**Background**
A builder of spraying multirotors needs a propulsion unit for the end of each arm: an electric motor with its speed controller built in, a fixing for the arm, a place for the spray nozzle's bracket and a navigation light. Farm crews fly all day, rinse the aircraft with a hose and repair it in the field.

**Goals**
- Drive a 36-inch propeller at 4.5 N m and 2,750 rpm continuously, and at 10.5 N m and 4,050 rpm for seconds.
- Carry 13 kg of working thrust and 265 N at peak.
- Turn at 100 rpm/V on a 54 V pack (61 V at most).
- Weigh at most 1.55 kg without propeller and arm leads.
- Fit in 160 mm along the arm, 115 mm across and 145 mm in height, so that folded arms fit their case.
- Let a crew change the motor with hand tools, without disturbing the arm or its wiring.
- Let the crew set the light's colour on each arm.

**Constraints**
- Arm: carbon tube, 40 mm outside, with power and signal leads inside. The unit must not turn on it under 40 N m.
- Propeller hub: four M4 screws on a 31 mm circle, with a spigot 18 mm across and 3 mm long.
- Nozzle bracket: six M3 screws, four on 50.6 x 23 mm and two midway, 26.8 mm apart. It puts 3 N m about the arm's axis on them.
- Controller and light: IP56. Everything else works wet, in air of up to 45 °C.
- Volume: 30,000 a year. Factory cost: 120 US dollars at most.
- The maker builds drone motors. Its stamping supplier stocks no electrical steel under 0.35 mm, and there is no labour for winding by hand.

**Design reasoning**

Heights run from the propeller face (z = 0) toward the arm. In flight that face is on top.

## What the propeller asks for

1. **Currents.** 100 rpm/V gives 0.083 N m per ampere of phase peak. Continuous duty needs 4.5 / 0.083 = 54 A, and peak duty 10.5 / 0.083 = 127 A, or 90 A rms. At 4,050 rpm the motor's own voltage is 40.5 V, which leaves 13.5 V of the pack's 54 V to drive current.

2. **Loads.** Peak thrust pulls the rotor away from the arm with 265 N. The arm joint must also resist 40 N m of roll.

## Stacking motor, controller and arm

3. **The controller lies between motor and tube.** A board for this current is about 116 mm long. Beside a 104 mm motor it would make 220 mm, against the 160 allowed. Stacked, the unit is 141.5 mm long. The housing's inboard 30 mm stands beyond the motor, in the propeller's wash.

4. **Housing, heat sink and clamp are one aluminium extrusion.** A cast housing with a bolted-on clamp would add a joint to both the heat path and the load path. One section gives barrel, neck, fins and lugs, and 6063 conducts heat better than a casting alloy. The price is milling from six sides.

## A wide, short motor without gears

5. **Stator 96 mm across and 20 mm high.** Torque goes with radius squared times length. An 80 mm stator would need 20 x (48/40)² = 28.8 mm of stack. Its ring of iron and copper, which goes with radius times length, would weigh about a fifth more.

6. **57 sheets of 0.35 mm steel.** This is the thinnest stock, and it keeps cost down. At 4,050 rpm the 21 pole pairs make 1,418 Hz, so eddy losses are (0.35/0.2)² = 3 times those of 0.2 mm sheet. I accept the extra heat, which the fan has to carry away.

7. **36 teeth and 42 poles, one coil a tooth.** Each coil has seven turns of 1.2 mm wire in one layer, which a flyer winder can lay. Three parallel paths share the current: 54 / √2 / 3 = 12.7 A in 1.13 mm² is 11 A/mm² continuously, and 26 A/mm² at peak. That needs forced air.

8. **The rotor is its own fan.** Sixteen vanes in the cap draw air through the base's windows, over the coils and out of 16 slots in the rim. A sealed motor would have to shed this heat through its shell, so the motor is open, its windings varnished and its magnets plated. Passages through the base's ribs let rinsing water reach the open vents.

9. **A 1.5 mm steel ring carries the magnets.** Half a magnet's width, 2.9 mm, feeds it. At about 1 T in the magnet that is 1.9 T in the ring, near saturation; a field calculation must show whether it has to be thicker. It is pressed on the cap's rim, 0.08 mm tight on diameter, and a cast comb spaces the magnets.

## Taking thrust through the shaft

10. **Two 6001 bearings, 20 mm between centres.** Thrust runs from the cap to the shaft's head, through the shaft to a retainer, and by the upper inner ring to a shoulder in the base. The circlip is outside this path. The M5 end screw, at 3 N m, clamps with 3 / (0.2 x 0.005) = 3,000 N against 265 N. A wave washer adds 40 N; the resulting 305 N is small against the bearing's static rating of about 2.4 kN. The propeller's tilting moment and the bearings' life are still to be worked out.

## Changing a motor in the field

11. **The phases plug in.** Soldered leads would tie motor to controller. Three 4 mm pins on the motor enter sockets on the board, and two dowels engage 2.5 mm earlier to guide them. Four M4 screws hold the motor. Slots in the barrel's sides let their key pass the tube with 0.9 mm to spare, and with the propeller face down the loosened screws stay in their bores.

## Gripping the arm

12. **A split barrel with three M5 screws.** The tube enters 70.5 mm, to a shoulder 23 mm beyond the rotor's axis, so thrust acts within its seat. At 1.4 N m each screw pulls 1,400 N. An ideal band would hold 2π x 0.15 x 4,200 x 0.02 = 79 N m; the stiff barrel will give less. Holes in the barrel's sides accept rivets as a second stop.

13. **The nozzle plate is screwed to the thick lug only.** Its pedestal rests on both lugs, but doesn't tie them together, so the clamp can still close. Steel sleeves take the preload of its screws.

## Heat and water at the controller

14. **Transistors are cooled through their tops.** Each loses 8.3 W at full throttle. Package and pad add 0.9 + 3.3 K/W, so it stands 35 K over the housing. The housing's own rise in 45 °C air has yet to be calculated.

15. **Potting, then a lid.** Silicone potting covers the board. A moulded seal, squeezed from 1.6 to 1.2 mm, closes the lid, and grommets seal on the insulating towers round the phase pins.

## Leads and lamp

16. Red and black 12 AWG leads and the signal cable rise through a grommet behind the tube's shoulder and turn inboard. Two thin wires reach the lamp by a sealed connector, tied to the leads. The lamp plugs the barrel's outer end. A window in the barrel gives a finger access to the plug over its colour switch.

## How the pieces are made

- Mount: A 6063-T6 extrusion, sawn, milled and anodised. The clamp is slit last.
- Rotor cap and motor base: Die-cast A380, which at 30,000 a year costs less than milling from solid. Walls have draft; rims, seats, holes and air outlets are machined.
- Rotor ring, spacer, retainer, phase pins: Turned from tube or bar.
- Shaft: Headed, turned, hardened and ground.
- Laminations, lid, thermal pads: Punched from sheet.
- Terminal block (PPS-GF40), nozzle plate (PA6-GF30), lamp carrier (ASA), lamp cap (PC): Injection moulded.
- Lid seal, grommets, lamp bung and switch plug: Compression-moulded silicone.
- Coils: Wound on the core by a flyer.
- Controller and lamp boards: FR4, etched and soldered.
- Bought: Bearings, magnets, electronic components, sockets, connector, inserts and screws.

## Order of assembly

1. Bond, coat and wind the core; bond it to the base.
2. Fit and solder the terminals; fit upper bearing, circlip and wave washer.
3. Press shaft and ring to the cap, glue in the magnets, balance; add lower bearing and spacer.
4. Join rotor and stator in a guide, against the magnets' pull; fit retainer and screw.
5. Fit dowels and thermal pads to the mount. Thread the leads through their grommet, solder them to the board and test it; fit grommet and board, pot them and close the lid.
6. Lower the mount on the motor and fit four screws.
7. Connect and fit the lamp, then the clamp screws, then the nozzle plate.

## Check against the brief

- Torque, speed and 100 rpm/V: To be tested, with winding temperature in 45 °C air.
- Thrust, 13 kg and 265 N: The end screw's clamping force exceeds the peak; the whole unit is to be tested.
- Supply, 54 V and 61 V at most: 61 V is within the ratings of the 100 V transistors and 80 V capacitors; switching and braking peaks must be measured.
- Size: Met, 141.5 x 104 x 128.8 mm against 160 x 115 x 145.
- Mass: To be weighed; I estimate 1,370 g.
- Motor change: Met; four screws, with tube and leads in place.
- Light colour: A switch behind the window is to set it, but isn't in the model yet; reaching it through its 7 mm hole with the lamp in place is to be tested.
- Tube, propeller and nozzle interfaces: Met as drawn: 40.1 mm bore; four M4 on 31 mm; six M3 on 50.6 x 23 and 26.8 mm. Recess and spigot are both 18 mm, so their fit needs tolerances.
- 40 N m on the arm: To be tested.
- 3 N m at the nozzle bracket: To be tested. I estimate up to 75 MPa at the corners of the pedestal's foot, the plate's weak spot. Moist PA6-GF30 breaks at about 115 MPa and tires well below that, so the foot first needs thicker walls or rounder corners.
- IP56 and wet running: To be tested.
- Winding: A flyer lays the coils; how the nine sleeved feeds are laid without handwork has to be settled.
- Cost: Not costed yet against the 120 dollars, which must precede release. Stock steel and die castings serve it; the mount's milling counts against it.

Margins are thin at full throttle. The phase sockets carry 90 A rms, which is their rating, and the capacitors 3.7 A of ripple against 4 A. Full throttle must stay a matter of seconds; the controller needs a time limit, which the model doesn't show yet.

design.py (build123d, millimetres) builds the pieces and their assembly, and ends with product, the parts list, where each made piece names the folder of its shop programs. Part 1 of 2:

FILE: design.py
"""Arm-end propulsion unit of a spraying multirotor: outrunner motor, controller in a finned tube clamp, nozzle plate and lamp.

 z is the rotor's axis; x runs along the arm tube, toward the lamp."""
import math

from build123d import *


# ---------------------------------------------------------------- magnetic circuit
MOTOR_R = 52
STATOR_R, STATOR_BORE_R, SLOT_ROOT_R = 48, 35, 37  # bore and slots
SLOTS, POLES = 36, 42
SHEET, SHEETS = 0.35, 57
STACK, STACK_Z = SHEET * SHEETS, 12
TOOTH_W, SHOE_W, SHOE_X, SLOT_CORNER = 3.4, 5.8, 47, 0.3  # coated, a slot is 9.8 deep and opens 2.2 for the flyer's wire
KEY_W, KEY_H = 2.4, 0.7  # tab that clocks the stack
WIRE, TURNS, WIRE_PITCH = 1.2, 7, 1.3  # 1.29 over the enamel; star, three paths of four coils a phase: 100 rpm/V
COIL_X, COIL_Y, COIL_TAIL = 37.7, 2.5, 23.8  # first leg, half span and height of the ends
# tooth and sense of each phase's coils, in an order that lets no two links cross
WINDING = [[(0, 1), (1, -1), (6, -1), (7, 1)], [(3, 1), (2, -1), (9, -1), (8, 1)], [(4, 1), (5, -1), (10, -1), (11, 1)]]
FIRST_TOOTH, LINK_R, STAR_R = 15, (39.7, 44.4), 47.7  # the first star's feeds lie under the terminals; lanes of the links
FEED_D, FEED_R, FEED_Z, CROSSING_Z = 1.9, (39.9, 42, 44.1), 37.5, 39.7  # glass-sleeved feeds: a lane for each phase, and a level on which they cross
TAIL_D, TAIL_Z = 2.6, 40.2  # a phase's three feeds, twisted together
AIR_GAP, MAGNET_W, MAGNET_L = 0.5, 5.8, 20
RING_BORE_R, RING_Z, RING_L = 50.5, 7.5, 28.5
GLUE = 0.03  # bond line
PUTTY_SIZE = (1.3, 9, 2.6)  # of a usual correction

# ---------------------------------------------------------------- rotor cap and shaft
DRAFT, CAST_STOCK = 2, 0.5  # die castings
PROP_FACE_R, PROP_CIRCLE_R, PROP_HOLES, PROP_BOSS_R, PROP_BOSS_H = 22, 15.5, 4, 4.2, 10  # propeller hub: 4 x M4 on 31
PROP_PILOT_R, PROP_PILOT_H = 9, 3.5  # free over the shaft's head, for the propeller hub's spigot of 18 x 3
CAP_R, CAP_RIM_Z, CAP_RIM_T, CAP_WEB, CAP_STEP = 51.5, 3, 2, 3.2, 1
HUB_R, HUB_H, HUB_COLLAR_R, HUB_BLEND, HUB_FILLET = 12.2, 12.5, 8.3, 2.5, 1.5  # the collar bears on the lower inner ring alone
VANES, VANE_W, VANE_ROOT_R, VANE_TOP = 16, 2.2, 26, 7.7
RIM_BORE_R, RING_PRESS = 48.8, 0.04  # the unbroken rim that carries the ring, and its press on the radius
OUTLET_D, OUTLET_H, OUTLET_AT_R, OUTLET_RUN = 16, 3, 54.8, 2.4  # the fan's outlets: the slot cutter and its path
COMB_R, COMB_W, COMB_H = (48.9, 50.3), 1.35, 2.5  # a tooth between each two magnets
ROTOR_ANGLE = 16
SHAFT_R, SHAFT_SEAT_R, SHAFT_HEAD_R, SHAFT_HEAD_H, SHAFT_TOP, SHAFT_THREAD = 6, 7, 8.5, 2, 39.5, 9
HEAD_SEAT_Z = PROP_PILOT_H + SHAFT_HEAD_H
PRESS, SHAFT_SEAT_TOP = 0.015, 12.6  # on the radius of the shaft's seat, which ends inside the hub

# ---------------------------------------------------------------- bearings 6001-2RS C3
BEARING_R, BEARING_W, INNER_RING_R = 14, 8, 8.55
LOWER_BEARING_Z, UPPER_BEARING_Z = 13, 33
BEARING_TOP = UPPER_BEARING_Z + BEARING_W
JOURNAL_R, TIGHT_SEAT_R, FREE_SEAT_R = SHAFT_R + 0.003, BEARING_R - 0.006, BEARING_R + 0.005  # k5, M7 above, H7 below: 7 um of the mean 18 um play are left
SPACER_R, SPACER_BORE_R, SPACER_L = 8, 6.05, UPPER_BEARING_Z - LOWER_BEARING_Z - BEARING_W
WAVE_R, WAVE_BORE_R, WAVE_T, WAVE_H, WAVE_PRESS = 13.8, 11.5, 0.3, 1.4, 0.15  # fitted height, and how far it is drawn into either seat
RETAINER_R, RETAINER_H, RETAINER_PILOT = 8.4, 3.5, 1
CIRCLIP_R, CIRCLIP_T, CIRCLIP_W, CIRCLIP_LUG, CIRCLIP_GAP, CIRCLIP_EYE = 14.7, 1.2, 2.9, 4.8, 5.4, 2  # DIN 472 28 x 1.2
CIRCLIP_Z, CIRCLIP_GROOVE = BEARING_TOP + 0.05, 1.3

# ---------------------------------------------------------------- motor base
BASE_TOP, BASE_RIM_Z, BASE_RIM_TOP, BASE_WALL, BASE_PLATE = 46, 36.8, 39.3, 2.2, 3
PLATEAU_R, CONE_R, CONE_TOP, CONE_EDGE = 36.3, 37.5, 44.5, 0.7
RIM_BREAK = (0.25, 0.5)  # width and height of the chamfer on the rim's lower edge
WINDOWS, WINDOW_R, SPOKE_W, WINDOW_CORNER = 24, (39, 48.7), 2.7, 1.8
TERMINAL_WINDOWS = 4  # under the housing, these are one opening for the terminals
VENT_R, VENT_W, VENT_ANGLE, VENT_PLACES = 31, 2.4, 18, (-90, 0, 90)
BOSS_R, BOSS_BORE_R, CARRIER_BORE_R, SHOULDER_R, RIB_W = 16.6, 11.7, 33.1, 36.5, 2
DRAIN_R, DRAIN_SIZE, DRAIN_DEPTH, DRAIN_DRAFT, DRAIN_CORNER = 23, (10, 5), 6, 4, 0.8  # the two cells that the lid covers drain past the ribs to the open vents
MOTOR_CIRCLE_R, MOTOR_BOSS_R, MOTOR_THREAD = 32, 4.2, 9  # motor foot: 4 x M4 on 64
MOTOR_SCREW_XY = MOTOR_CIRCLE_R * math.cos(math.radians(45))
MOTOR_SCREWS = [(sx * MOTOR_SCREW_XY, sy * MOTOR_SCREW_XY) for sx in (-1, 1) for sy in (-1, 1)]
# pressed into the mount, the dowels place the lid, and guide the motor 2.5 before its pins meet their sockets
DOWEL_Y, DOWEL_R, DOWEL_L, DOWEL_DEPTH, DOWEL_BOSS_R = 24, 1.5, 16, 5, 3.4
DOWELS = [(0, -DOWEL_Y), (0, DOWEL_Y)]
DOWEL_HOLE_R, DOWEL_GUIDE_R, DOWEL_GUIDE_DEPTH, DOWEL_LEAD_IN = DOWEL_R - 0.01, DOWEL_R + 0.05, 10, 0.4

# ---------------------------------------------------------------- phase terminals
TERMINAL_X, TERMINAL_Y, TERMINAL_CORNER, TERMINAL_PLAY = (-45.4, -25.8), 16.6, 3.4, 0.7
TERMINAL_Z, TERMINAL_T, TERMINAL_THREAD, TERMINAL_BOSS_R = 41.3, 2.3, 6, 3
TERMINAL_SCREWS = [(-29, -6.2), (-29, 6.2)]
TOWER_R, TOWER_TOP = 3.2, 49  # the grommets seal on these
PIN_Z, PIN_L, PIN_BORE_R = 43.4, 13, 1.4
WASHER_R, WASHER_BORE_R, WASHER_T = 3, 1.35, 0.5  # ISO 7089 M2.5

# ---------------------------------------------------------------- mount; heights from its underside
LID_T = 1.5
MOUNT_Z = BASE_TOP + LID_T
HOUSING_X, HOUSING_Y, DECK, HOUSING_CORNER = (-82.5, 45.5), 28, 21.5, 6
GROOVES, GROOVE_Z, GROOVE_PITCH, GROOVE_W, GROOVE_DEPTH = 8, 2.3, 2.3, 1.2, 0.8
FIN_Y, FIN_T, FIN_H, FIN_X, FIN_GAP = (21.9, 26.3), 1.3, 3.2, (-76, 40), 14
TUBE_Z, BARREL_R, BORE_R, BARREL_X, NECK_FILLET = 44.5, 22.5, 20.05, (-47.5, 43.5), 4  # takes a 40 mm carbon arm tube
STOP_R, STOP_X = BORE_R - 1, (23, 31)  # shoulder for the tube's end, between its seat and the lamp's
LUG_Y, LUG_TOP, LUG_END, LUG_FILLET, SLIT = (-6.5, 10.5), 73.5, 24.5, 2, 2.5
NOSE_X, NOSE_Z, NOSE_R = -42, 68, 4
SCALLOP_X, SCALLOP_W, SCALLOP_DEPTH, SCALLOP_R, SCALLOP_END = (-26, 1), 9, 4.5, 3.5, 9.3  # the second is under the plate
CLAMP_X, CLAMP_Z, CLAMP_SPOT_R = (-36.5, -9.5, 17.5), 69.5, 4.75
WINDOW_END, WINDOW_Y, WINDOW_MOUTH_Y, WINDOW_FILLET = 40, 14.5, 7.7, 3.5
SIDE_SLOT_W, SIDE_SLOT_L, COUNTERBORE_R, COUNTERBORE_Z = 10, 25.6, 4, 7  # depth of the counterbore
FIN_GAP_Y = BARREL_R + SIDE_SLOT_W / 2 + 0.2
RIVET_X, RIVET_R, LAMP_SCREW_X, LAMP_SPOT_R, LAMP_SPOT_Y = (-10.5, 7), 1.6, 35, 3.25, 22
POCKET_X, POCKET_Y, POCKET_CORNER = (-77, 40), 22.5, 3
SCREW_LAND_R, SMALL_LAND_R = 6.3, 5.6
LID_SCREWS = [(x, y) for x in POCKET_X for y in (-POCKET_Y, POCKET_Y)]
LEDGE_Z, HEAT_FACE_Z, CEILING_Z = 12.5, 13.6, 19
SEAL_OFFSET, SEAL_GROOVE_W, SEAL_GROOVE_DEPTH, SEAL_W, SEAL_H = 1.9, 2, 1.2, 1.25, 1.6
LID_THREAD, BOARD_THREAD, PLATE_THREAD = 6, 5.2, 6.5
GROMMET_X, GROMMET_SIZE, GROMMET_CORNER, GROMMET_FLANGE, GROMMET_FLANGE_H = 30, (10, 25), 4, 1.5, 1.2
GROMMET_H, GROMMET_GRIP, LEAD_GRIP = 8.5, 0.3, 0.9  # oversize a side, and a lead's hole as a share of the lead

# ---------------------------------------------------------------- controller
BOARD_T, BOARD_GAP = 1.6, 0.7
BOARD_Z = MOUNT_Z + LEDGE_Z - BOARD_T
BOARD_SCREWS = [(x, y) for x in (-60, -11, 11) for y in (-18.4, 18.4)]
BRIDGE_X, BRIDGE_Y, ROW_OFFSET, FET_PITCH = -41.5, (-12.4, 0, 12.4), 8, 5.9
FET_SIZE, PAD_SIZE = (6, 5.1, 0.7), (6.5, 36, 0.5)  # the pad is squeezed to 0.4
FET_PLACES = [(BRIDGE_X + row * ROW_OFFSET, y + side * FET_PITCH / 2) for y in BRIDGE_Y for row in (1, -1) for side in (-1, 1)]
PAD_X = (BRIDGE_X + ROW_OFFSET, BRIDGE_X - ROW_OFFSET)
HEAT_FACE_SIZE, SOLDER_BAY_W = (25, 40), 8.6
BAYS, BAY_Y = ((-72, -54), (-29, 38.5)), 15.3  # room for the parts on either side of the bridge
PHASE_HOLES = [(BRIDGE_X, y) for y in BRIDGE_Y]
BULLET_R, BULLET_L, SOCKET_R, SOCKET_L = 2, 7, 2.5, 9  # 4 mm bullet connectors
CAPACITOR_R, CAPACITOR_L, CAPACITOR_LEGS, CAPACITOR_BEND, CAPACITOR_DROP = 5, 16, 5, 2, 5.2
CAPACITOR_ROWS, CAPACITOR_Y = ((-70.5, 0), (-17.4, 180), (-14.8, 0), (25.3, 180)), (-10.4, 0, 10.4)  # x of the legs, and the way that the cans point
CAPACITOR_PLACES = [(x, y, angle) for x, angle in CAPACITOR_ROWS for y in CAPACITOR_Y]
SIGNAL_Y, MINUS_Y, PLUS_Y, LAMP_LEAD_Y = -8.8, -2.6, 3.6, 9.6
SOCKET_HOLE_R, FERRULE_HOLE_R = 1.5, 1.75
PART_FIELDS = ((-68.6, -54.6, 1.7), (-26.6, 37.6, 3.7))  # where the small parts stand on the board, and how high
LAMP_WIRE_X, CORE_PITCH = (-1.8, 1.8), 2.8  # the lamp's plus and minus, and the signal cable's four holes in the board
CORE_PLACES = [(sx * CORE_PITCH / 2, sy * CORE_PITCH / 2) for sx in (-1, 1) for sy in (-1, 1)]
POUR_HOLES, POUR_HOLE_R, POTTING_Z = [(-66, 4.3), (35.8, 8)], 1.5, 3  # the potting's way in, the air's way out, and its level, short of the sockets' mouths
PHASE_GROMMET_R, PHASE_GROMMET_BORE_R, PHASE_HOLE_R, PHASE_GROMMET_LIP = 5.6, 2.9, 4.5, 1.5

# ---------------------------------------------------------------- leads
POWER_D, SIGNAL_D, CORE_D, LAMP_WIRE_D = 4.4, 3.8, 1, 1.3  # 12 AWG in silicone; a jacket and its four cores; 26 AWG
SLEEVE_AT, SLEEVE_WAY, SLEEVE_L, SLEEVE_WALL = (-45.8, 5.9, 84), (0.96, 0.28, 0), 12, 0.3  # on the red lead, in the barrel's mouth
BUNDLE_AT, LEAD_BEND = (8, -2.5, 88.6), 13.6  # the three leads lie side by side in a tie, near the tube's axis
STRAP_W, STRAP_T, STRAP_HEAD = 2.5, 1, (4.7, 5, 3.6)
CONNECTOR_X, CONNECTOR_SIZE, CONNECTOR_CORNER, CONNECTOR_PITCH, LOOP_Y = 2, (22, 7.5, 5.5), 2, 2.5, (7.6, 9.2)  # the lamp's plug, tied on top of them, and its loop
CONNECTOR_AT = (CONNECTOR_X, BUNDLE_AT[1], BUNDLE_AT[2] + (POWER_D + CONNECTOR_SIZE[2]) / 2)

# ---------------------------------------------------------------- nozzle plate; heights from its underside
PLATE_X, PLATE_SIZE, PLATE_T, PLATE_CORNER, PLATE_FLOOR, PLATE_RIB, PEDESTAL_H = -3.6, (58, 33), 4.5, 3, 1.5, 1.1, 3.3
PLATE_Z = MOUNT_Z + LUG_TOP + PEDESTAL_H
NOTCH_X, NOTCH_R, EAR_CORNER = 26, 7.8, 3.5
INSERTS = [(x, s * y) for x, y in ((-25.3, 11.5), (0, 13.4), (25.3, 11.5)) for s in (-1, 1)]  # nozzle bracket: 6 x M3
INSERT_R, INSERT_L, INSERT_HEAD_R, INSERT_HEAD_H, INSERT_BOSS_R = 2, 4, 2.35, 1, 3.6
EYE_X, EYE_Y, EYE_R, EYE_DEPTH = 14, 13.5, 2.9, 2
TIE_X, TIE_Y, TIE_SIZE = 20.4, 14.2, (5, 2.6)
PLATE_SCREWS = [(-EYE_X, 5.2), (EYE_X, 5.2)]
PLATE_RIBS = [((EYE_X, 0), (EYE_X, -11)), ((19.5, -5), (15.8, -11.2)), ((7.3, 0), (12.5, 10.6)), ((19, 3.4), (15, 10.6))]  # mirrored in x
PEDESTAL_X, PEDESTAL_Y, PEDESTAL_WALL = 17.9, (-5.8, 10), 1.6  # stands on both lugs
OUTRIGGERS, OUTRIGGER_H = [((16.8, 8.6), (22.6, 10.4)), ((16.8, -4.6), (22.6, -9.8))], 2.8  # ribs under the ears, mirrored in x
LIMITER_R, LIMITER_BORE_R, LIMITER_BOSS_R = 2.25, 1.6, 4.2  # metal sleeves take the screws' preload
MOULD_DRAFT = 1

# ---------------------------------------------------------------- lamp; z outboard from the barrel's end, y toward the plate
FLANGE_H, CARRIER_WALL, SPIGOT_R, SPIGOT_L = 2.7, 2, 19.85, 4
EAR_W, EAR_T, EAR_L = 7, 4.3, 12
EAR_INSERT_Y = 19.9  # the inserts stand proud of the ears, so that each screw clamps the barrel's wall on brass
FRAME_Y, FRAME_SIZE, FRAME_WALL, FRAME_H = 3.5, 7, 1.2, 2
COLLAR_R, COLLAR_H, LAMP_BOARD_Z, LAMP_BOARD_R = (17.2, 18.7), 5.5, 5.5, 16.7
ORING_R, ORING_CORD, GLAND_R, GLAND_Z, GLAND_W = 19.25, 1.5, 19.9, 3.3, 2  # squeezed by a fifth between collar and cap
POST_X, POST_R, SEAL_WASHER_T, CAP_SCREW_L, POST_HOLE_DEPTH = 10.5, 2.5, 0.5, 16, 7
PLUG_GRIP, BUNG_GRIP = 0.15, 0.2  # oversize a side
PLUG_FLANGE, TAB_SIZE, TAB_BEAD = 1, (1.8, 4.4, 8), 2.7
LAMP_LEAD_AT, LAMP_LEAD_ANGLE, LAMP_WIRE_PITCH, BUNG_W, BUNG_FLANGE = (LAMP_LEAD_Y, -9), 45, 3.6, 3.2, 0.8
LENS_Z, LENS_R, LENS_L, LENS_WALL, LENS_EDGE = 3, 21.8, 12.5, 2.4, 3.2  # the rim stays off the flange: the posts clamp the board
LENS_RIBS, LENS_RIB_W, LENS_RIB_L = 10, 3.6, 12
GUARD_W, GUARD_TOP, GUARD_L, GUARD_OVERHANG, GUARD_WALL, GUARD_CORNER, GUARD_BLEND = 18, 34, 7, 2.5, 1.7, 2.5, 1.5

CLEARANCE = {2.2: 1.25, 2.5: 1.45, 3: 1.7, 4: 2.25, 5: 2.75}  # radius of the hole for each screw
PITCH = {2.5: 0.45, 3: 0.5, 4: 0.7, 5: 0.8}
UP = (Align.CENTER, Align.CENTER, Align.MIN)
DOWN = (Align.CENTER, Align.CENTER, Align.MAX)


def lean(height, angle=DRAFT):
    return height * math.tan(math.radians(angle))


def polar(radius, angle):
    return radius * math.cos(math.radians(angle)), radius * math.sin(math.radians(angle))


def half_section(*points):
    """The (r, z) outline of a round piece."""
    with BuildSketch(Plane.XZ) as section:
        Polygon(*points, align=None)
    return section.sketch


def drill_depth(size, thread):
    return thread + 3 * PITCH[size]


def tapped_hole(size, thread):
    """A blind tapped hole down from z = 0, with its tap drill and the drill's point."""
    core, deep = (size - PITCH[size]) / 2, drill_depth(size, thread)
    with BuildPart() as hole:
        revolve(half_section((0, 0), (size / 2, 0), (size / 2, -thread), (core, -thread), (core, -deep), (0, -deep - lean(core, 20))), Axis.Z)
    return hole.part


def countersink(size):
    """The seat of an ISO 10642 head, down from z = 0."""
    head = 1.12 * size + 0.05
    with BuildPart() as seat:
        Cone(0, head, head, align=DOWN)
    return seat.part


# ================================================================ rotor
def hub_outline():
    """The hub, blended into the propeller's four bosses."""
    with BuildSketch(Plane.XY.offset(CAP_WEB)) as outline:
        Circle(HUB_R)
        with PolarLocations(PROP_CIRCLE_R, PROP_HOLES):
            Circle(PROP_BOSS_R)
        fillet(outline.vertices().filter_by(lambda v: abs(v.X * v.Y) > 1), HUB_BLEND)
    return outline.sketch


def fan_wheel():
    """Disc, hub, vanes, rim and comb, with stock on the rim and on the hub's collar."""
    rim, seat, foot, collar, neck = CAP_R + CAST_STOCK, RING_BORE_R + CAST_STOCK, CAP_WEB - 0.1, LOWER_BEARING_Z + CAST_STOCK, HUB_R - 1
    floor = CAP_RIM_Z + CAP_RIM_T - 0.3
    with BuildPart() as wheel:
        revolve(half_section((0, 0), (PROP_FACE_R, 0), (PROP_FACE_R + CAP_STEP, CAP_STEP), (rim, CAP_RIM_Z), (rim - 0.2, RING_Z + CAST_STOCK), (seat + 0.15, RING_Z + 1),
                             (seat, STACK_Z), (RIM_BORE_R, STACK_Z), (RIM_BORE_R - lean(STACK_Z - floor - 0.6), floor + 0.6), (RIM_BORE_R - 1, floor),
                             (PROP_FACE_R, CAP_WEB), (0, CAP_WEB)), Axis.Z)
        extrude(hub_outline(), amount=PROP_BOSS_H - CAP_WEB, taper=DRAFT)
        fillet(wheel.edges().filter_by(lambda e: abs((e @ 0.5).Z - CAP_WEB) < 0.001 and (e @ 0.5).length < PROP_FACE_R - 1), HUB_FILLET)
        revolve(half_section((0, PROP_BOSS_H), (neck + 0.5, PROP_BOSS_H), (neck, HUB_H), (HUB_COLLAR_R + 0.2, HUB_H), (HUB_COLLAR_R, collar), (0, collar)), Axis.Z)
        for root, start in ((HUB_R - 2, 0), (VANE_ROOT_R, 360 / VANES)):  # long and short vanes in turn
            with BuildSketch(Plane.XY.offset(foot)):
                with PolarLocations(root, VANES // 2, start_angle=start):
                    Rectangle(RIM_BORE_R + 0.5 - root, VANE_W, align=(Align.MIN, Align.CENTER))
            extrude(amount=VANE_TOP - foot, taper=DRAFT)
        with BuildSketch(Plane.XY.offset(STACK_Z)):
            with PolarLocations(COMB_R[0], POLES, start_angle=180 / POLES):
                Rectangle(COMB_R[1] - COMB_R[0], COMB_W, align=(Align.MIN, Align.CENTER))
        extrude(amount=COMB_H, taper=DRAFT / 2)
    return wheel.part


def make_rotor_cap():
    """Die-cast propeller face with a centrifugal fan; its rim carries the ring, and seats, spaces and drives the magnets."""
    seat, over = RING_BORE_R + RING_PRESS, STACK_Z + COMB_H
    with BuildPart() as cap:
        add(fan_wheel())
        revolve(half_section((CAP_R, 0), (CAP_R, RING_Z), (seat, RING_Z), (seat, STACK_Z - 0.6), (seat - 0.2, STACK_Z), (seat - 0.2, over),
                             (MOTOR_R + 2, over), (MOTOR_R + 2, 0)), Axis.Z, mode=Mode.SUBTRACT)
        revolve(half_section((0, 0), (PROP_PILOT_R + 0.4, 0), (PROP_PILOT_R, 0.4), (PROP_PILOT_R, HEAD_SEAT_Z - 0.2), (PROP_PILOT_R - 0.2, HEAD_SEAT_Z), (SHAFT_SEAT_R + 0.5, HEAD_SEAT_Z),
                             (SHAFT_SEAT_R, HEAD_SEAT_Z + 0.5), (SHAFT_SEAT_R, LOWER_BEARING_Z), (HUB_R, LOWER_BEARING_Z), (HUB_R, over), (0, over)), Axis.Z, mode=Mode.SUBTRACT)
        with BuildSketch(Plane.XY.offset(CAP_RIM_Z + CAP_RIM_T)):
            with PolarLocations(OUTLET_AT_R, VANES, start_angle=180 / VANES):
                SlotCenterToCenter(OUTLET_RUN, OUTLET_D, rotation=90)
        extrude(amount=OUTLET_H, mode=Mode.SUBTRACT)
        with PolarLocations(PROP_CIRCLE_R, PROP_HOLES):
            Cylinder(2, PROP_BOSS_H, align=UP, mode=Mode.SUBTRACT)  # M4, through
    return cap.part


def make_rotor_ring():
    with BuildPart() as ring:
        Cylinder(MOTOR_R, RING_L, align=UP)
        Cylinder(RING_BORE_R, RING_L, align=UP, mode=Mode.SUBTRACT)
        chamfer(ring.edges().filter_by(GeomType.CIRCLE), 0.3)
    return ring.part


def make_magnet():
    with BuildPart() as magnet:
        with BuildSketch():
            Circle(RING_BORE_R - GLUE)
            Circle(STATOR_R + AIR_GAP, mode=Mode.SUBTRACT)
            Rectangle(MOTOR_R, MAGNET_W, align=(Align.MIN, Align.CENTER), mode=Mode.INTERSECT)
        extrude(amount=MAGNET_L)
    return magnet.part


def make_balance_putty():
    thick, wide, high = PUTTY_SIZE
    with BuildPart() as putty:
        with BuildSketch():
            Circle(RING_BORE_R - GLUE)
            Circle(RING_BORE_R - thick, mode=Mode.SUBTRACT)
            Rectangle(MOTOR_R, wide, align=(Align.MIN, Align.CENTER), mode=Mode.INTERSECT)
        extrude(amount=high)
    return putty.part


def make_shaft():
    """Pressed into the cap from the propeller's side, so that the thrust bears on its head."""
    head, seat = PROP_PILOT_H, SHAFT_SEAT_R + PRESS
    with BuildPart() as shaft:
        revolve(half_section((0, head), (SHAFT_HEAD_R - 0.4, head), (SHAFT_HEAD_R, head + 0.4), (SHAFT_HEAD_R, HEAD_SEAT_Z), (seat, HEAD_SEAT_Z),
                             (seat, SHAFT_SEAT_TOP - 0.6), (seat - 0.2, SHAFT_SEAT_TOP), (JOURNAL_R, SHAFT_SEAT_TOP),
                             (JOURNAL_R, SHAFT_TOP - 0.5), (SHAFT_R - 0.5, SHAFT_TOP), (0, SHAFT_TOP)), Axis.Z)
        with Locations((0, 0, SHAFT_TOP)):
            add(tapped_hole(5, SHAFT_THREAD), mode=Mode.SUBTRACT)
    return shaft.part


def make_bearing_spacer():
    with BuildPart() as spacer:
        Cylinder(SPACER_R, SPACER_L, align=UP)
        Cylinder(SPACER_BORE_R, SPACER_L, align=UP, mode=Mode.SUBTRACT)
        chamfer(spacer.edges().filter_by(GeomType.CIRCLE), 0.3)
    return spacer.part


def make_retainer():
    """Clamps inner rings, spacer and the cap's hub against the shaft's head, and carries the whole thrust."""
    pilot = SHAFT_R - 0.05
    with BuildPart() as retainer:
        revolve(half_section((CLEARANCE[5], -RETAINER_PILOT), (pilot - 0.3, -RETAINER_PILOT), (pilot, 0.3 - RETAINER_PILOT), (pilot, 0), (RETAINER_R, 0),
                             (RETAINER_R, RETAINER_H - 0.4), (RETAINER_R - 0.4, RETAINER_H), (CLEARANCE[5], RETAINER_H)), Axis.Z)
        with Locations((0, 0, RETAINER_H)):
            add(countersink(5), mode=Mode.SUBTRACT)
    return retainer.part


# ================================================================ stator
def stator_slot():
    """One slot, between the teeth at 0 and at one pitch."""
    pitch = 360 / SLOTS
    with BuildSketch() as slot:
        Polygon((0, 0), (MOTOR_R, 0), polar(MOTOR_R, pitch), align=None)
        Circle(SLOT_ROOT_R, mode=Mode.SUBTRACT)
        with PolarLocations(0, 2, angular_range=2 * pitch):
            Rectangle(MOTOR_R, TOOTH_W, align=(Align.MIN, Align.CENTER), mode=Mode.SUBTRACT)
        with PolarLocations(SHOE_X, 2, angular_range=2 * pitch):
            Rectangle(MOTOR_R, SHOE_W, align=(Align.MIN, Align.CENTER), mode=Mode.SUBTRACT)
        fillet(slot.vertices().sort_by_distance((0, 0, 0))[:4], SLOT_CORNER)
    return slot.sketch


def lamination_bore():
    with BuildSketch() as bore:
        Circle(STATOR_BORE_R)
        with PolarLocations(STATOR_BORE_R, 1, start_angle=45):
            RectangleRounded(2 * KEY_H, KEY_W, 0.3, mode=Mode.SUBTRACT)
    return bore.sketch


def make_lamination():
    slot, bore = stator_slot(), lamination_bore()
    with BuildPart() as lamination:
        with BuildSketch():
            Circle(STATOR_R)
            with PolarLocations(0, SLOTS):
                add(slot, mode=Mode.SUBTRACT)
            add(bore, mode=Mode.SUBTRACT)
        extrude(amount=SHEET)
    return lamination.part


def coil_legs():
    """Where the wire passes through the two slots beside its tooth, from the root outward."""
    return [(COIL_X + k * WIRE_PITCH / 2, COIL_Y * (-1) ** k) for k in range(2 * TURNS)]


def make_coil():
    """One layer of enamelled wire, wound on the tooth that points along +x."""
    legs = coil_legs()
    bend = math.dist(legs[0], legs[1]) / 2
    with BuildPart() as coil:
        with BuildLine() as wire:
            level = COIL_TAIL
            for k, (leg, following) in enumerate(zip(legs, legs[1:])):
                end, out = (STACK, bend) if k % 2 else (0, -bend)
                Line((*leg, level), (*leg, end))
                ThreePointArc((*leg, end), ((leg[0] + following[0]) / 2, 0, end + out), (*following, end))
                level = end
            Line((*legs[-1], level), (*legs[-1], COIL_TAIL))
        with BuildSketch(Plane((*legs[0], COIL_TAIL))):
            Circle(WIRE / 2)
        sweep(path=wire.wire())
    return coil.part


def base_window(pitches=1):
    """One window of the base's cone, between the spokes at 0 and so many pitches on."""
    span = pitches * 360 / WINDOWS
    with BuildSketch(Plane.XY.offset(BASE_RIM_Z)) as window:
        Circle(WINDOW_R[1])
        Circle(WINDOW_R[0], mode=Mode.SUBTRACT)
        Polygon((0, 0), (2 * MOTOR_R, 0), polar(2 * MOTOR_R, span), align=None, mode=Mode.INTERSECT)
        for angle in (0, span):
            Rectangle(2 * MOTOR_R, SPOKE_W + 0.4, rotation=angle, mode=Mode.SUBTRACT)
        fillet(window.vertices(), WINDOW_CORNER)
    with BuildPart() as opening:
        add(Solid.extrude_taper(window.sketch.face(), (0, 0, CONE_TOP - BASE_RIM_Z), -DRAFT))
    return opening.part


def terminal_outline(grow=0):
    with BuildSketch() as outline:
        with Locations((sum(TERMINAL_X) / 2, 0)):
            RectangleRounded(TERMINAL_X[1] - TERMINAL_X[0] + 2 * grow, 2 * (TERMINAL_Y + grow), TERMINAL_CORNER + grow)
    return outline.sketch


def terminal_bay():
    """The room that is sunk into the plateau for the terminal block."""
    high = BASE_TOP + 1 - TERMINAL_Z
    with BuildPart() as bay:
        extrude(Pos(0, 0, TERMINAL_Z + high) * terminal_outline(TERMINAL_PLAY + lean(high)), amount=-high, taper=DRAFT)
    return bay.part


def terminal_bay_floor():
    """The bay's floor and walls inside the carrier ring, with the bosses of the block's screws."""
    top, floor = BASE_TOP - BASE_PLATE + 0.3, TERMINAL_Z - BASE_WALL
    with BuildPart() as shell:
        with BuildSketch(Plane.XY.offset(top)):
            add(terminal_outline(TERMINAL_PLAY + BASE_WALL + 0.2))
            Circle(STATOR_BORE_R, mode=Mode.INTERSECT)
        extrude(amount=floor - top, taper=DRAFT)
        with BuildSketch(Plane.XY.offset(floor)):
            for x, y in TERMINAL_SCREWS:
                SlotCenterPoint((x - 1, y), (x, y), 2 * TERMINAL_BOSS_R)
        extrude(amount=TERMINAL_Z - TERMINAL_THREAD - 3 - floor, taper=DRAFT)
    return shell.part


def base_vent():
    """One arc slot of the plateau, about +x."""
    with BuildPart() as vent:
        with BuildSketch(Plane.XY.offset(BASE_TOP + 1)):
            SlotArc(Edge.make_circle(VENT_R, start_angle=-VENT_ANGLE / 2, end_angle=VENT_ANGLE / 2), VENT_W)
        extrude(amount=-BASE_PLATE - 1, taper=DRAFT)
    return vent.part


def base_drains():
    """A passage across the root of each rib, cored from the plateau; in flight the lid is its floor."""
    with BuildPart() as drains:
        with BuildSketch(Plane.XY.offset(BASE_TOP + 1)):
            with PolarLocations(DRAIN_R, 4, start_angle=45):
                SlotOverall(*DRAIN_SIZE, rotation=90)
        extrude(amount=-DRAIN_DEPTH - 1, taper=DRAIN_DRAFT)
        fillet(drains.edges().group_by(Axis.Z)[0], DRAIN_CORNER)
    return drains.part


def base_top_line():
    """(r, z) over the plateau, the step and the cone to the rim's lower edge. The rim is turned, and runs true to the bearing seats."""
    return [(PLATEAU_R, BASE_TOP), (CONE_R, CONE_TOP), (MOTOR_R - CONE_EDGE, BASE_RIM_TOP + CONE_EDGE), (MOTOR_R, BASE_RIM_TOP),
            (MOTOR_R, BASE_RIM_Z + RIM_BREAK[1]), (MOTOR_R - RIM_BREAK[0], BASE_RIM_Z)]


def base_under_line():
    """(r, z) along the cone's underside, from the rim to the stator's shoulder."""
    shoulder, under = STACK_Z + STACK, CONE_TOP - BASE_WALL
    return [(MOTOR_R - BASE_WALL, BASE_RIM_Z), (MOTOR_R - BASE_WALL - 0.6, BASE_RIM_TOP - 0.9), (CONE_R + 0.2, under - 0.1),
            (SHOULDER_R + lean(under - 0.8 - shoulder), under - 0.8), (SHOULDER_R, shoulder)]


def make_motor_base():
    """Die-cast: a bearing boss, a ring that carries the stator, and a windowed cone over the coils. The lid shuts the boss."""
    seat, shoulder, under = STATOR_BORE_R - GLUE, STACK_Z + STACK, BASE_TOP - BASE_PLATE
    wave_seat, groove, half = LOWER_BEARING_Z + BEARING_W + WAVE_H, CIRCLIP_Z + CIRCLIP_GROOVE, TERMINAL_WINDOWS * 180 / WINDOWS
    with BuildPart() as base:
        revolve(half_section(
            (BEARING_R + 0.5, BASE_TOP), *base_top_line(), *base_under_line(), (seat, shoulder), (seat, STACK_Z - 0.5), (seat - 0.5, STACK_Z - 1),
            (CARRIER_BORE_R, STACK_Z - 1), (CARRIER_BORE_R - lean(under - STACK_Z + 1, 1.4), under),
            (BOSS_R + 1.8, under), (BOSS_R + lean(under - 1 - LOWER_BEARING_Z, 1.4), under - 1), (BOSS_R, LOWER_BEARING_Z),
            (BEARING_R + 0.5, LOWER_BEARING_Z), (FREE_SEAT_R, LOWER_BEARING_Z + 0.5), (FREE_SEAT_R, wave_seat), (BOSS_BORE_R, wave_seat),
            (BOSS_BORE_R, UPPER_BEARING_Z), (TIGHT_SEAT_R, UPPER_BEARING_Z), (TIGHT_SEAT_R, CIRCLIP_Z), (CIRCLIP_R, CIRCLIP_Z), (CIRCLIP_R, groove),
            (TIGHT_SEAT_R, groove), (TIGHT_SEAT_R, BASE_TOP - 0.5)), Axis.Z)
        with PolarLocations(0, 4, start_angle=45):
            add(base_rib())
        with BuildSketch(Plane.XY.offset(under + 0.3)):
            with Locations(*DOWELS):
                Circle(DOWEL_BOSS_R)
        extrude(amount=BASE_TOP - DOWEL_GUIDE_DEPTH - 3.5 - under, taper=DRAFT)
        add(terminal_bay_floor())
        add(base_keyway(), mode=Mode.SUBTRACT)
        with PolarLocations(0, WINDOWS - TERMINAL_WINDOWS, start_angle=180 + half, angular_range=360 - 2 * half):
            add(base_window(), mode=Mode.SUBTRACT)
        add(base_window(TERMINAL_WINDOWS), rotation=(0, 0, 180 - half), mode=Mode.SUBTRACT)
        add(terminal_bay(), mode=Mode.SUBTRACT)
        for angle in VENT_PLACES:
            add(base_vent(), rotation=(0, 0, angle), mode=Mode.SUBTRACT)
        add(base_drains(), mode=Mode.SUBTRACT)
        with Locations(*[(x, y, BASE_TOP) for x, y in MOTOR_SCREWS]):
            add(tapped_hole(4, MOTOR_THREAD), mode=Mode.SUBTRACT)
        with Locations(*[(x, y, TERMINAL_Z) for x, y in TERMINAL_SCREWS]):
            add(tapped_hole(2.5, TERMINAL_THREAD), mode=Mode.SUBTRACT)
        with Locations(*[(x, y, BASE_TOP) for x, y in DOWELS]):
            Cylinder(DOWEL_GUIDE_R, DOWEL_GUIDE_DEPTH, align=DOWN, mode=Mode.SUBTRACT)
            Cone(DOWEL_GUIDE_R, DOWEL_GUIDE_R + DOWEL_LEAD_IN, DOWEL_LEAD_IN, align=DOWN, mode=Mode.SUBTRACT)
    return base.part


def base_rib():
    """A rib along +x from the boss to the carrier ring, with the boss of a motor screw."""
    top, foot = BASE_TOP - BASE_PLATE + 0.3, LOWER_BEARING_Z + 1
    with BuildPart() as rib:
        with BuildSketch(Plane.XY.offset(top)):
            with Locations(((BOSS_R + CARRIER_BORE_R) / 2, 0)):
                Rectangle(CARRIER_BORE_R - BOSS_R + 2.6, RIB_W + 2 * lean(top - foot, 1.4))
        extrude(amount=foot - top, taper=1.4)
        with BuildSketch(Plane.XY.offset(top)):
            with Locations((MOTOR_CIRCLE_R, 0)):
                Circle(MOTOR_BOSS_R)
        extrude(amount=BASE_TOP - MOTOR_THREAD - 4 - top, taper=DRAFT)
    return rib.part


def base_keyway():
    with BuildPart() as keyway:
        with BuildSketch(Plane.XY.offset(STACK_Z - 2)):
            with PolarLocations(STATOR_BORE_R, 1, start_angle=45):
                Rectangle(2 * KEY_H + 1, KEY_W + 1)
        extrude(amount=STACK + 2, taper=1)
    return keyway.part


def make_terminal_block():
    """Screwed to the motor base: each tower backs a phase pin with a shoulder, and insulates it through the lid."""
    top, seat, bore = TOWER_TOP - TERMINAL_Z, PIN_Z - TERMINAL_Z, BULLET_R + GLUE
    with BuildPart() as tower:
        revolve(half_section((0, TERMINAL_T), (TOWER_R + 0.6, TERMINAL_T), (TOWER_R + lean(top - TERMINAL_T, MOULD_DRAFT), TERMINAL_T + 0.5), (TOWER_R, top - 0.9), (TOWER_R - 0.4, top), (0, top)), Axis.Z)
    with BuildPart() as hole:
        revolve(half_section((0, 0), (PIN_BORE_R + 0.9, 0), (PIN_BORE_R, seat - 0.9), (PIN_BORE_R, seat), (bore, seat), (bore, top - 0.3), (bore + 0.2, top), (0, top)), Axis.Z)
    with BuildPart() as block:
        extrude(terminal_outline(), amount=TERMINAL_T, taper=MOULD_DRAFT)
        with Locations(*PHASE_HOLES):
            add(tower.part)
            add(hole.part, mode=Mode.SUBTRACT)
        with Locations(*TERMINAL_SCREWS):
            Cylinder(WASHER_BORE_R, TERMINAL_T, align=UP, mode=Mode.SUBTRACT)
    return block.part


def make_phase_plug():
    """Hollow 4 mm pin. A phase's twisted feeds come up through it, and are soldered and trimmed at its tip, in open view."""
    with BuildPart() as plug:
        revolve(half_section((PIN_BORE_R, 0), (BULLET_R, 0), (BULLET_R, PIN_L - 1), (BULLET_R - 0.35, PIN_L), (PIN_BORE_R, PIN_L)), Axis.Z)
    return plug.part


# ================================================================ mount and controller
def mount_section():
    """The extruded section in (y, z): finned housing, neck, barrel and lug."""
    with BuildSketch() as section:
        Rectangle(2 * HOUSING_Y, DECK, align=(Align.CENTER, Align.MIN))
        with Locations((0, TUBE_Z)):
            Circle(BARREL_R)
        neck_z = DECK + NECK_FILLET
        neck_y = math.sqrt((BARREL_R + NECK_FILLET) ** 2 - (TUBE_Z - neck_z) ** 2)
        Polygon((-neck_y, DECK), (neck_y, DECK), (neck_y, neck_z), (0, TUBE_Z), (-neck_y, neck_z), align=None)
        with Locations((-neck_y, neck_z), (neck_y, neck_z)):
            Circle(NECK_FILLET, mode=Mode.SUBTRACT)
        with Locations((LUG_Y[0], TUBE_Z)):
            Rectangle(LUG_Y[1] - LUG_Y[0], LUG_TOP - TUBE_Z, align=Align.MIN)
        fillet(section.vertices().filter_by(lambda v: TUBE_Z + 10 < v.Y < LUG_TOP - 1), LUG_FILLET)
        fillet(section.vertices().group_by(Axis.Y)[-1], 0.5)
        with Locations(*[(s * y, DECK) for y in FIN_Y for s in (-1, 1)]):
            RectangleRounded(FIN_T, 2 * FIN_H, 0.5)
        with Locations(*[(s * HOUSING_Y, GROOVE_Z + k * GROOVE_PITCH) for k in range(GROOVES) for s in (-1, 1)]):
            RectangleRounded(2 * GROOVE_DEPTH, GROOVE_W, 0.4, mode=Mode.SUBTRACT)
        with Locations((0, TUBE_Z)):
            Circle(STOP_R, mode=Mode.SUBTRACT)
    return section.sketch


def housing_outline():
    with BuildSketch() as outline:
        with Locations((sum(HOUSING_X) / 2, 0)):
            RectangleRounded(HOUSING_X[1] - HOUSING_X[0], 2 * HOUSING_Y, HOUSING_CORNER)
    return outline.sketch


def pocket_outline(grow=0):
    """The controller's room, which winds round the lands of screws and dowels."""
    with BuildSketch() as pocket:
        with Locations((sum(POCKET_X) / 2, 0)):
            Rectangle(POCKET_X[1] - POCKET_X[0], 2 * POCKET_Y)
        with Locations(*MOTOR_SCREWS):
            Circle(SCREW_LAND_R, mode=Mode.SUBTRACT)
        with Locations(*DOWELS, *LID_SCREWS[:2]):
            Circle(SMALL_LAND_R, mode=Mode.SUBTRACT)
        with Locations(*MOTOR_SCREWS[2:]):
            Rectangle(HOUSING_X[1], 2 * SCREW_LAND_R, align=(Align.MIN, Align.CENTER), mode=Mode.SUBTRACT)
        fillet(pocket.vertices().filter_by(lambda v: abs(v.X - MOTOR_SCREW_XY) > 0.01), POCKET_CORNER)
        if grow:
            offset(amount=grow, mode=Mode.REPLACE)
    return pocket.sketch


def seal_line(width):
    with BuildSketch() as line:
        add(pocket_outline(SEAL_OFFSET + width / 2))
        add(pocket_outline(SEAL_OFFSET - width / 2), mode=Mode.SUBTRACT)
    return line.sketch


def heat_face_outline():
    with BuildSketch() as face:
        with Locations((BRIDGE_X, 0)):
            RectangleRounded(*HEAT_FACE_SIZE, POCKET_CORNER)
        with Locations((BRIDGE_X, 0)):
            RectangleRounded(HEAT_FACE_SIZE[0] + 14, 2 * BAY_Y, POCKET_CORNER)
    return face.sketch


def bay_outlines():
    with BuildSketch() as bays:
        for start, end in BAYS:
            with Locations(((start + end) / 2, 0)):
                RectangleRounded(end - start, 2 * BAY_Y, POCKET_CORNER)
        with Locations((BRIDGE_X, 0)):
            RectangleRounded(SOLDER_BAY_W, HEAT_FACE_SIZE[1], POCKET_CORNER)
    return bays.sketch


def grommet_outline(grow=0):
    with BuildSketch() as outline:
        RectangleRounded(GROMMET_SIZE[0] + 2 * grow, GROMMET_SIZE[1] + 2 * grow, GROMMET_CORNER + grow)
    return outline.sketch


def lug_nose():
    """What is milled off the lugs' inboard end, in (x, z)."""
    above, crown = LUG_TOP + 8, TUBE_Z + BARREL_R
    with BuildSketch() as nose:
        Polygon((BARREL_X[0] - 8, crown - 8), (BARREL_X[0] + NOSE_Z - crown, NOSE_Z), (NOSE_X, NOSE_Z), (NOSE_X, LUG_TOP - 1.2), (NOSE_X + 1.2, LUG_TOP),
                (NOSE_X + 1.2, above), (BARREL_X[0] - 8, above), align=None)
        fillet(nose.vertices().sort_by_distance((NOSE_X, NOSE_Z, 0))[0], NOSE_R)
    return nose.sketch


def lug_scallops():
    """Between the clamp screws, in (x, z)."""
    with BuildSketch() as scallops:
        with Locations(*[(x, LUG_TOP - SCALLOP_DEPTH) for x in SCALLOP_X]):
            RectangleRounded(SCALLOP_W, 3 * SCALLOP_DEPTH, SCALLOP_R, align=(Align.CENTER, Align.MIN))
    return scallops.sketch


def barrel_window():
    """Frees the clamping length from the lamp's seat, and gives a finger the way to the colour switch."""
    with BuildSketch() as window:
        with Locations((LUG_END, 0)):
            RectangleRounded(WINDOW_END - LUG_END, 2 * WINDOW_Y, WINDOW_FILLET, align=(Align.MIN, Align.CENTER))
        with Locations((WINDOW_END, 0)):
            Rectangle(20, 2 * WINDOW_MOUTH_Y)
        fillet(window.vertices().filter_by(lambda v: abs(v.X - WINDOW_END) < 0.01 and abs(v.Y) < WINDOW_MOUTH_Y + 0.01), 1.5)
    return window.sketch

def make_mount():
    """Controller housing, heat sink and split tube clamp, milled from one extrusion."""
    length, deck = HOUSING_X[1] - HOUSING_X[0], Plane.XY.offset(DECK)
    with BuildPart() as mount:
        extrude(Plane.YZ.offset(HOUSING_X[0]) * mount_section(), amount=length, dir=(1, 0, 0))
        extrude(housing_outline(), amount=LUG_TOP, mode=Mode.INTERSECT)
        with BuildSketch(deck):  # barrel and fins end short of the housing
            for x, side, half in ((BARREL_X[0], Align.MAX, FIN_Y[0] - FIN_T), (BARREL_X[1], Align.MIN, HOUSING_Y), (FIN_X[0], Align.MAX, HOUSING_Y)):
                with Locations((x, 0)):
                    Rectangle(length, 2 * half, align=(side, Align.CENTER))
        extrude(amount=LUG_TOP, mode=Mode.SUBTRACT)
        with BuildSketch(deck.offset(FIN_H)):
            with Locations((BARREL_X[0], 0)):
                Rectangle(length, 2 * HOUSING_Y, align=(Align.MAX, Align.CENTER))
        extrude(amount=LUG_TOP, mode=Mode.SUBTRACT)
        with BuildSketch(deck):
            with Locations(*[(FIN_X[1], s * sum(FIN_Y) / 2) for s in (-1, 1)]):
                Rectangle(FIN_GAP, FIN_Y[1] - FIN_Y[0] + 2 * FIN_T, align=(Align.MIN, Align.CENTER))
            with GridLocations(2 * MOTOR_SCREW_XY, 2 * FIN_GAP_Y, 2, 2):
                SlotOverall(FIN_GAP, SIDE_SLOT_W)
        extrude(amount=FIN_H, mode=Mode.SUBTRACT)
        for x, stop, way in zip(BARREL_X, STOP_X, (1, -1)):  # seats and lead-ins of the tube and the lamp
            with Locations(Plane((x, 0, TUBE_Z), z_dir=(way, 0, 0))):
                Cylinder(BORE_R, abs(stop - x), align=UP, mode=Mode.SUBTRACT)
                Cone(BORE_R + 0.6, BORE_R, 0.6, align=UP, mode=Mode.SUBTRACT)
        # clamp
        extrude(Plane.XZ * lug_nose(), amount=BARREL_R, both=True, mode=Mode.SUBTRACT)
        extrude(Plane.XZ.offset(-SCALLOP_END) * lug_scallops(), amount=BARREL_R, dir=(0, -1, 0), mode=Mode.SUBTRACT)
        extrude(Plane.XY.offset(TUBE_Z + 12) * barrel_window(), amount=BARREL_R, mode=Mode.SUBTRACT)
        extrude(lamp_seat_crown(), amount=BARREL_X[1] - WINDOW_END + 4, dir=(1, 0, 0), mode=Mode.SUBTRACT)
        with Locations((0, 0, TUBE_Z)):
            Box(length, SLIT, LUG_TOP, align=UP, mode=Mode.SUBTRACT)
        with Locations(*[Plane((x, LUG_Y[0], CLAMP_Z), z_dir=(0, -1, 0)) for x in CLAMP_X]):
            Cylinder(CLAMP_SPOT_R, BARREL_R, align=UP, mode=Mode.SUBTRACT)
            Cylinder(CLEARANCE[5], -LUG_Y[0], align=DOWN, mode=Mode.SUBTRACT)
            Cylinder(2.5, LUG_Y[1] - LUG_Y[0] + LUG_FILLET, align=DOWN, mode=Mode.SUBTRACT)  # M5 in the thick lug
        with Locations(*[(PLATE_X + x, y, LUG_TOP) for x, y in PLATE_SCREWS]):
            add(tapped_hole(3, PLATE_THREAD), mode=Mode.SUBTRACT)
        with BuildSketch(Plane.XZ):
            with Locations(*[(x, TUBE_Z) for x in RIVET_X]):
                Circle(RIVET_R)
            with Locations((LAMP_SCREW_X, TUBE_Z)):
                Circle(CLEARANCE[3])
            with Locations((-MOTOR_SCREW_XY, TUBE_Z), (MOTOR_SCREW_XY, TUBE_Z)):  # the motor's screws and their key pass the barrel here
                SlotOverall(SIDE_SLOT_L, SIDE_SLOT_W, rotation=90)
        extrude(amount=BARREL_R + 1, both=True, mode=Mode.SUBTRACT)
        with Locations(*[Plane((LAMP_SCREW_X, s * LAMP_SPOT_Y, TUBE_Z), z_dir=(0, s, 0)) for s in (-1, 1)]):
            Cylinder(LAMP_SPOT_R, 1, align=UP, mode=Mode.SUBTRACT)
        # motor screws
        with Locations(*[(x, y, COUNTERBORE_Z) for x, y in MOTOR_SCREWS]):
            Cylinder(COUNTERBORE_R, LUG_TOP, align=UP, mode=Mode.SUBTRACT)
            Cylinder(CLEARANCE[4], COUNTERBORE_Z, align=DOWN, mode=Mode.SUBTRACT)
        # controller's room
        extrude(pocket_outline(), amount=LEDGE_Z, mode=Mode.SUBTRACT)
        extrude(heat_face_outline(), amount=HEAT_FACE_Z, mode=Mode.SUBTRACT)
        extrude(bay_outlines(), amount=CEILING_Z, mode=Mode.SUBTRACT)
        extrude(seal_line(SEAL_GROOVE_W), amount=SEAL_GROOVE_DEPTH, mode=Mode.SUBTRACT)
        extrude(Pos(GROMMET_X, 0, CEILING_Z) * grommet_outline(), amount=TUBE_Z - CEILING_Z, mode=Mode.SUBTRACT)
        extrude(Pos(GROMMET_X, 0, CEILING_Z) * grommet_outline(GROMMET_FLANGE + 0.2), amount=GROMMET_FLANGE_H, mode=Mode.SUBTRACT)
        with Locations(*[Location((x, y, 0), (180, 0, 0)) for x, y in LID_SCREWS]):
            add(tapped_hole(3, LID_THREAD), mode=Mode.SUBTRACT)
        with Locations(*[Location((x, y, LEDGE_Z), (180, 0, 0)) for x, y in BOARD_SCREWS]):
            add(tapped_hole(2.5, BOARD_THREAD), mode=Mode.SUBTRACT)
        with Locations(*DOWELS):
            Cylinder(DOWEL_HOLE_R, DOWEL_DEPTH, align=UP, mode=Mode.SUBTRACT)
            Cone(DOWEL_HOLE_R + DOWEL_LEAD_IN, DOWEL_HOLE_R, DOWEL_LEAD_IN, align=UP, mode=Mode.SUBTRACT)
    return mount.part


def lamp_seat_crown():
    """The stub of the lug beyond the window, which is milled down to the barrel."""
    with BuildSketch(Plane.YZ.offset(WINDOW_END - 4)) as crown:
        with Locations((0, TUBE_Z)):
            Rectangle(2 * WINDOW_Y, LUG_TOP, align=(Align.CENTER, Align.MIN))
            Circle(BARREL_R, mode=Mode.SUBTRACT)
    return crown.sketch


LID_HOLES = [(MOTOR_SCREWS, CLEARANCE[4]), (LID_SCREWS, CLEARANCE[3]), (DOWELS, DOWEL_R + 0.1), (PHASE_HOLES, PHASE_HOLE_R)]


def make_lid():
    with BuildPart() as lid:
        extrude(housing_outline(), amount=LID_T)
        for places, radius in LID_HOLES:
            with Locations(*places):
                Cylinder(radius, LID_T, align=UP, mode=Mode.SUBTRACT)
    return lid.part


def make_lid_seal():
    """Drawn at its free height; the lid squeezes it by a quarter."""
    with BuildPart() as seal:
        extrude(seal_line(SEAL_W), amount=SEAL_H)
    return seal.part


GROMMET_HOLES = [((0, SIGNAL_Y), SIGNAL_D), ((0, PLUS_Y), POWER_D), ((0, MINUS_Y), POWER_D), *[((x, LAMP_LEAD_Y), LAMP_WIRE_D) for x in LAMP_WIRE_X]]


def make_cable_grommet():
    """Seals and grips the leads in the barrel's floor, behind the tube's shoulder; drawn at its free size."""
    with BuildPart() as grommet:
        extrude(grommet_outline(GROMMET_GRIP), amount=GROMMET_H)
        chamfer(grommet.edges().group_by(Axis.Z)[-1], 0.6)
        extrude(grommet_outline(GROMMET_FLANGE), amount=GROMMET_FLANGE_H)
        for place, size in GROMMET_HOLES:
            with Locations(place):
                Cylinder(LEAD_GRIP * size / 2, GROMMET_H, align=UP, mode=Mode.SUBTRACT)
    return grommet.part


def board_outline():
    with BuildSketch() as outline:
        add(pocket_outline(-BOARD_GAP))
    return outline.sketch


def make_controller_board():
    with BuildPart() as board:
        extrude(board_outline(), amount=BOARD_T)
        with Locations(*BOARD_SCREWS):
            Cylinder(1.35, BOARD_T, align=UP, mode=Mode.SUBTRACT)
        with Locations(*PHASE_HOLES):  # the phase sockets are soldered through, and so are the supply leads' ferrules
            Cylinder(SOCKET_HOLE_R, BOARD_T, align=UP, mode=Mode.SUBTRACT)
        with Locations((GROMMET_X, PLUS_Y), (GROMMET_X, MINUS_Y)):
            Cylinder(FERRULE_HOLE_R, BOARD_T, align=UP, mode=Mode.SUBTRACT)
        with Locations(*POUR_HOLES):
            Cylinder(POUR_HOLE_R, BOARD_T, align=UP, mode=Mode.SUBTRACT)
    return board.part


def make_potting():
    """Poured under vacuum: it covers both faces of the board, beds the cans, and stops the leads' ends against water."""
    board = LEDGE_Z - BOARD_T
    with BuildPart() as potting:
        extrude(Pos(0, 0, POTTING_Z) * pocket_outline(), amount=board - POTTING_Z)
        extrude(Pos(0, 0, LEDGE_Z) * heat_face_outline(), amount=HEAT_FACE_Z - LEDGE_Z)
        extrude(Pos(0, 0, LEDGE_Z) * bay_outlines(), amount=CEILING_Z - LEDGE_Z)
        for start, end, high in PART_FIELDS:  # it also fills between the board's small parts; their fields are left out
            with Locations(((start + end) / 2, 0, LEDGE_Z)):
                Box(end - start, 2 * BAY_Y, high, align=UP, mode=Mode.SUBTRACT)
        with Locations(*[(x, y, board) for x, y in POUR_HOLES]):
            Cylinder(POUR_HOLE_R, CEILING_Z - board, align=UP)
        with Locations(*[(x, 0, LEDGE_Z) for x in PAD_X]):
            Box(*PAD_SIZE[:2], HEAT_FACE_Z - LEDGE_Z, align=UP, mode=Mode.SUBTRACT)
        with Locations(*[Location((x, y, board), (0, 0, angle)) for x, y, angle in CAPACITOR_PLACES]):
            add(make_bulk_capacitor(), mode=Mode.SUBTRACT)
        with Locations(*[(x, y, LEDGE_Z + 1) for x, y in PHASE_HOLES]):
            Cylinder(SOCKET_R, LEDGE_Z, align=DOWN, mode=Mode.SUBTRACT)
        with Locations(*[(x, y, board) for x, y in BOARD_SCREWS]):
            Cylinder(BUTTON[2.5][0] / 2, BUTTON[2.5][1], align=DOWN, mode=Mode.SUBTRACT)
        for (x, y), size in GROMMET_HOLES:
            with Locations((GROMMET_X + x, y, LEDGE_Z)):
                Cone(size / 2 + CORE_D * (y == SIGNAL_Y) + 0.05, size / 2, CEILING_Z - LEDGE_Z, align=UP, mode=Mode.SUBTRACT)
    return potting.part


def make_phase_grommet():
    """Snaps into the lid, and seals on a tower of the terminal block; drawn at its free size."""
    with BuildPart() as grommet:
        with Locations((0, 0, PHASE_GROMMET_LIP / 2), (0, 0, -LID_T - PHASE_GROMMET_LIP / 2)):
            Cylinder(PHASE_GROMMET_R, PHASE_GROMMET_LIP)
        fillet(grommet.edges().filter_by(GeomType.CIRCLE), 0.5)
        Cylinder(PHASE_HOLE_R, LID_T, align=DOWN)
        Cylinder(PHASE_GROMMET_BORE_R, 10, mode=Mode.SUBTRACT)
        chamfer(grommet.edges().filter_by(GeomType.CIRCLE).group_by(Axis.Z)[0].sort_by(SortBy.RADIUS)[0], 0.5)
    return grommet.part


def make_thermal_pad():
    with BuildPart() as pad:
        with BuildSketch():
            RectangleRounded(*PAD_SIZE[:2], 1)
        extrude(amount=PAD_SIZE[2])
    return pad.part


# ================================================================ nozzle plate
def plate_outline():
    with BuildSketch() as outline:
        RectangleRounded(*PLATE_SIZE, PLATE_CORNER)
        with Locations((-NOTCH_X, 0), (NOTCH_X, 0)):
            Circle(NOTCH_R, mode=Mode.SUBTRACT)
        fillet(outline.vertices().filter_by(lambda v: abs(v.X) > NOTCH_X + 1 and abs(v.Y) < NOTCH_R), EAR_CORNER)
    return outline.sketch


def plate_eyes(radius):
    """Four seats for screw heads, open to the plate's long edges."""
    with BuildSketch() as eyes:
        with GridLocations(2 * EYE_X, 2 * EYE_Y + 6, 2, 2):
            SlotCenterToCenter(6, 2 * radius, rotation=90)
    return eyes.sketch


def plate_pockets():
    """What is cored out between rim, bosses and ribs."""
    with BuildSketch() as pockets:
        add(plate_outline())
        offset(amount=-PLATE_RIB, mode=Mode.REPLACE)
        add(plate_eyes(EYE_R + PLATE_RIB), mode=Mode.SUBTRACT)
        with Locations(*INSERTS):
            Circle(INSERT_BOSS_R, mode=Mode.SUBTRACT)
        with GridLocations(2 * TIE_X + 8, 2 * TIE_Y + 2, 2, 2):
            Rectangle(17, 7, mode=Mode.SUBTRACT)
        with GridLocations(PLATE_SIZE[0], 2 * TIE_Y, 2, 2):
            Rectangle(9, 16, mode=Mode.SUBTRACT)
        Rectangle(PLATE_SIZE[0], PLATE_RIB, mode=Mode.SUBTRACT)
        Rectangle(PLATE_RIB, PLATE_SIZE[1], mode=Mode.SUBTRACT)
        for (x0, y0), (x1, y1) in PLATE_RIBS:
            for s in (-1, 1):
                SlotCenterPoint((s * (x0 + x1) / 2, (y0 + y1) / 2), (s * x1, y1), PLATE_RIB, mode=Mode.SUBTRACT)
    return pockets.sketch


def pedestal_outline():
    with BuildSketch() as outline:
        with Locations((0, sum(PEDESTAL_Y) / 2)):
            RectangleRounded(2 * PEDESTAL_X, PEDESTAL_Y[1] - PEDESTAL_Y[0], 2.4)
    return outline.sketch


def pedestal_cells():
    """What is cored out of the pedestal: a cell on each side of its middle rib, and one beside each sleeve's boss."""
    near, boss = PEDESTAL_Y[0] + PEDESTAL_WALL, EYE_X - LIMITER_BOSS_R
    with BuildSketch() as cells:
        for start, end, far in ((PEDESTAL_WALL / 2, boss, PEDESTAL_Y[1] - PEDESTAL_WALL), (boss + PEDESTAL_WALL, PEDESTAL_X - PEDESTAL_WALL, PLATE_SCREWS[0][1] - LIMITER_BOSS_R)):
            with Locations(*[(s * (start + end) / 2, near) for s in (-1, 1)]):
                RectangleRounded(end - start, far - near, 1.2, align=(Align.CENTER, Align.MIN))
    return cells.sketch
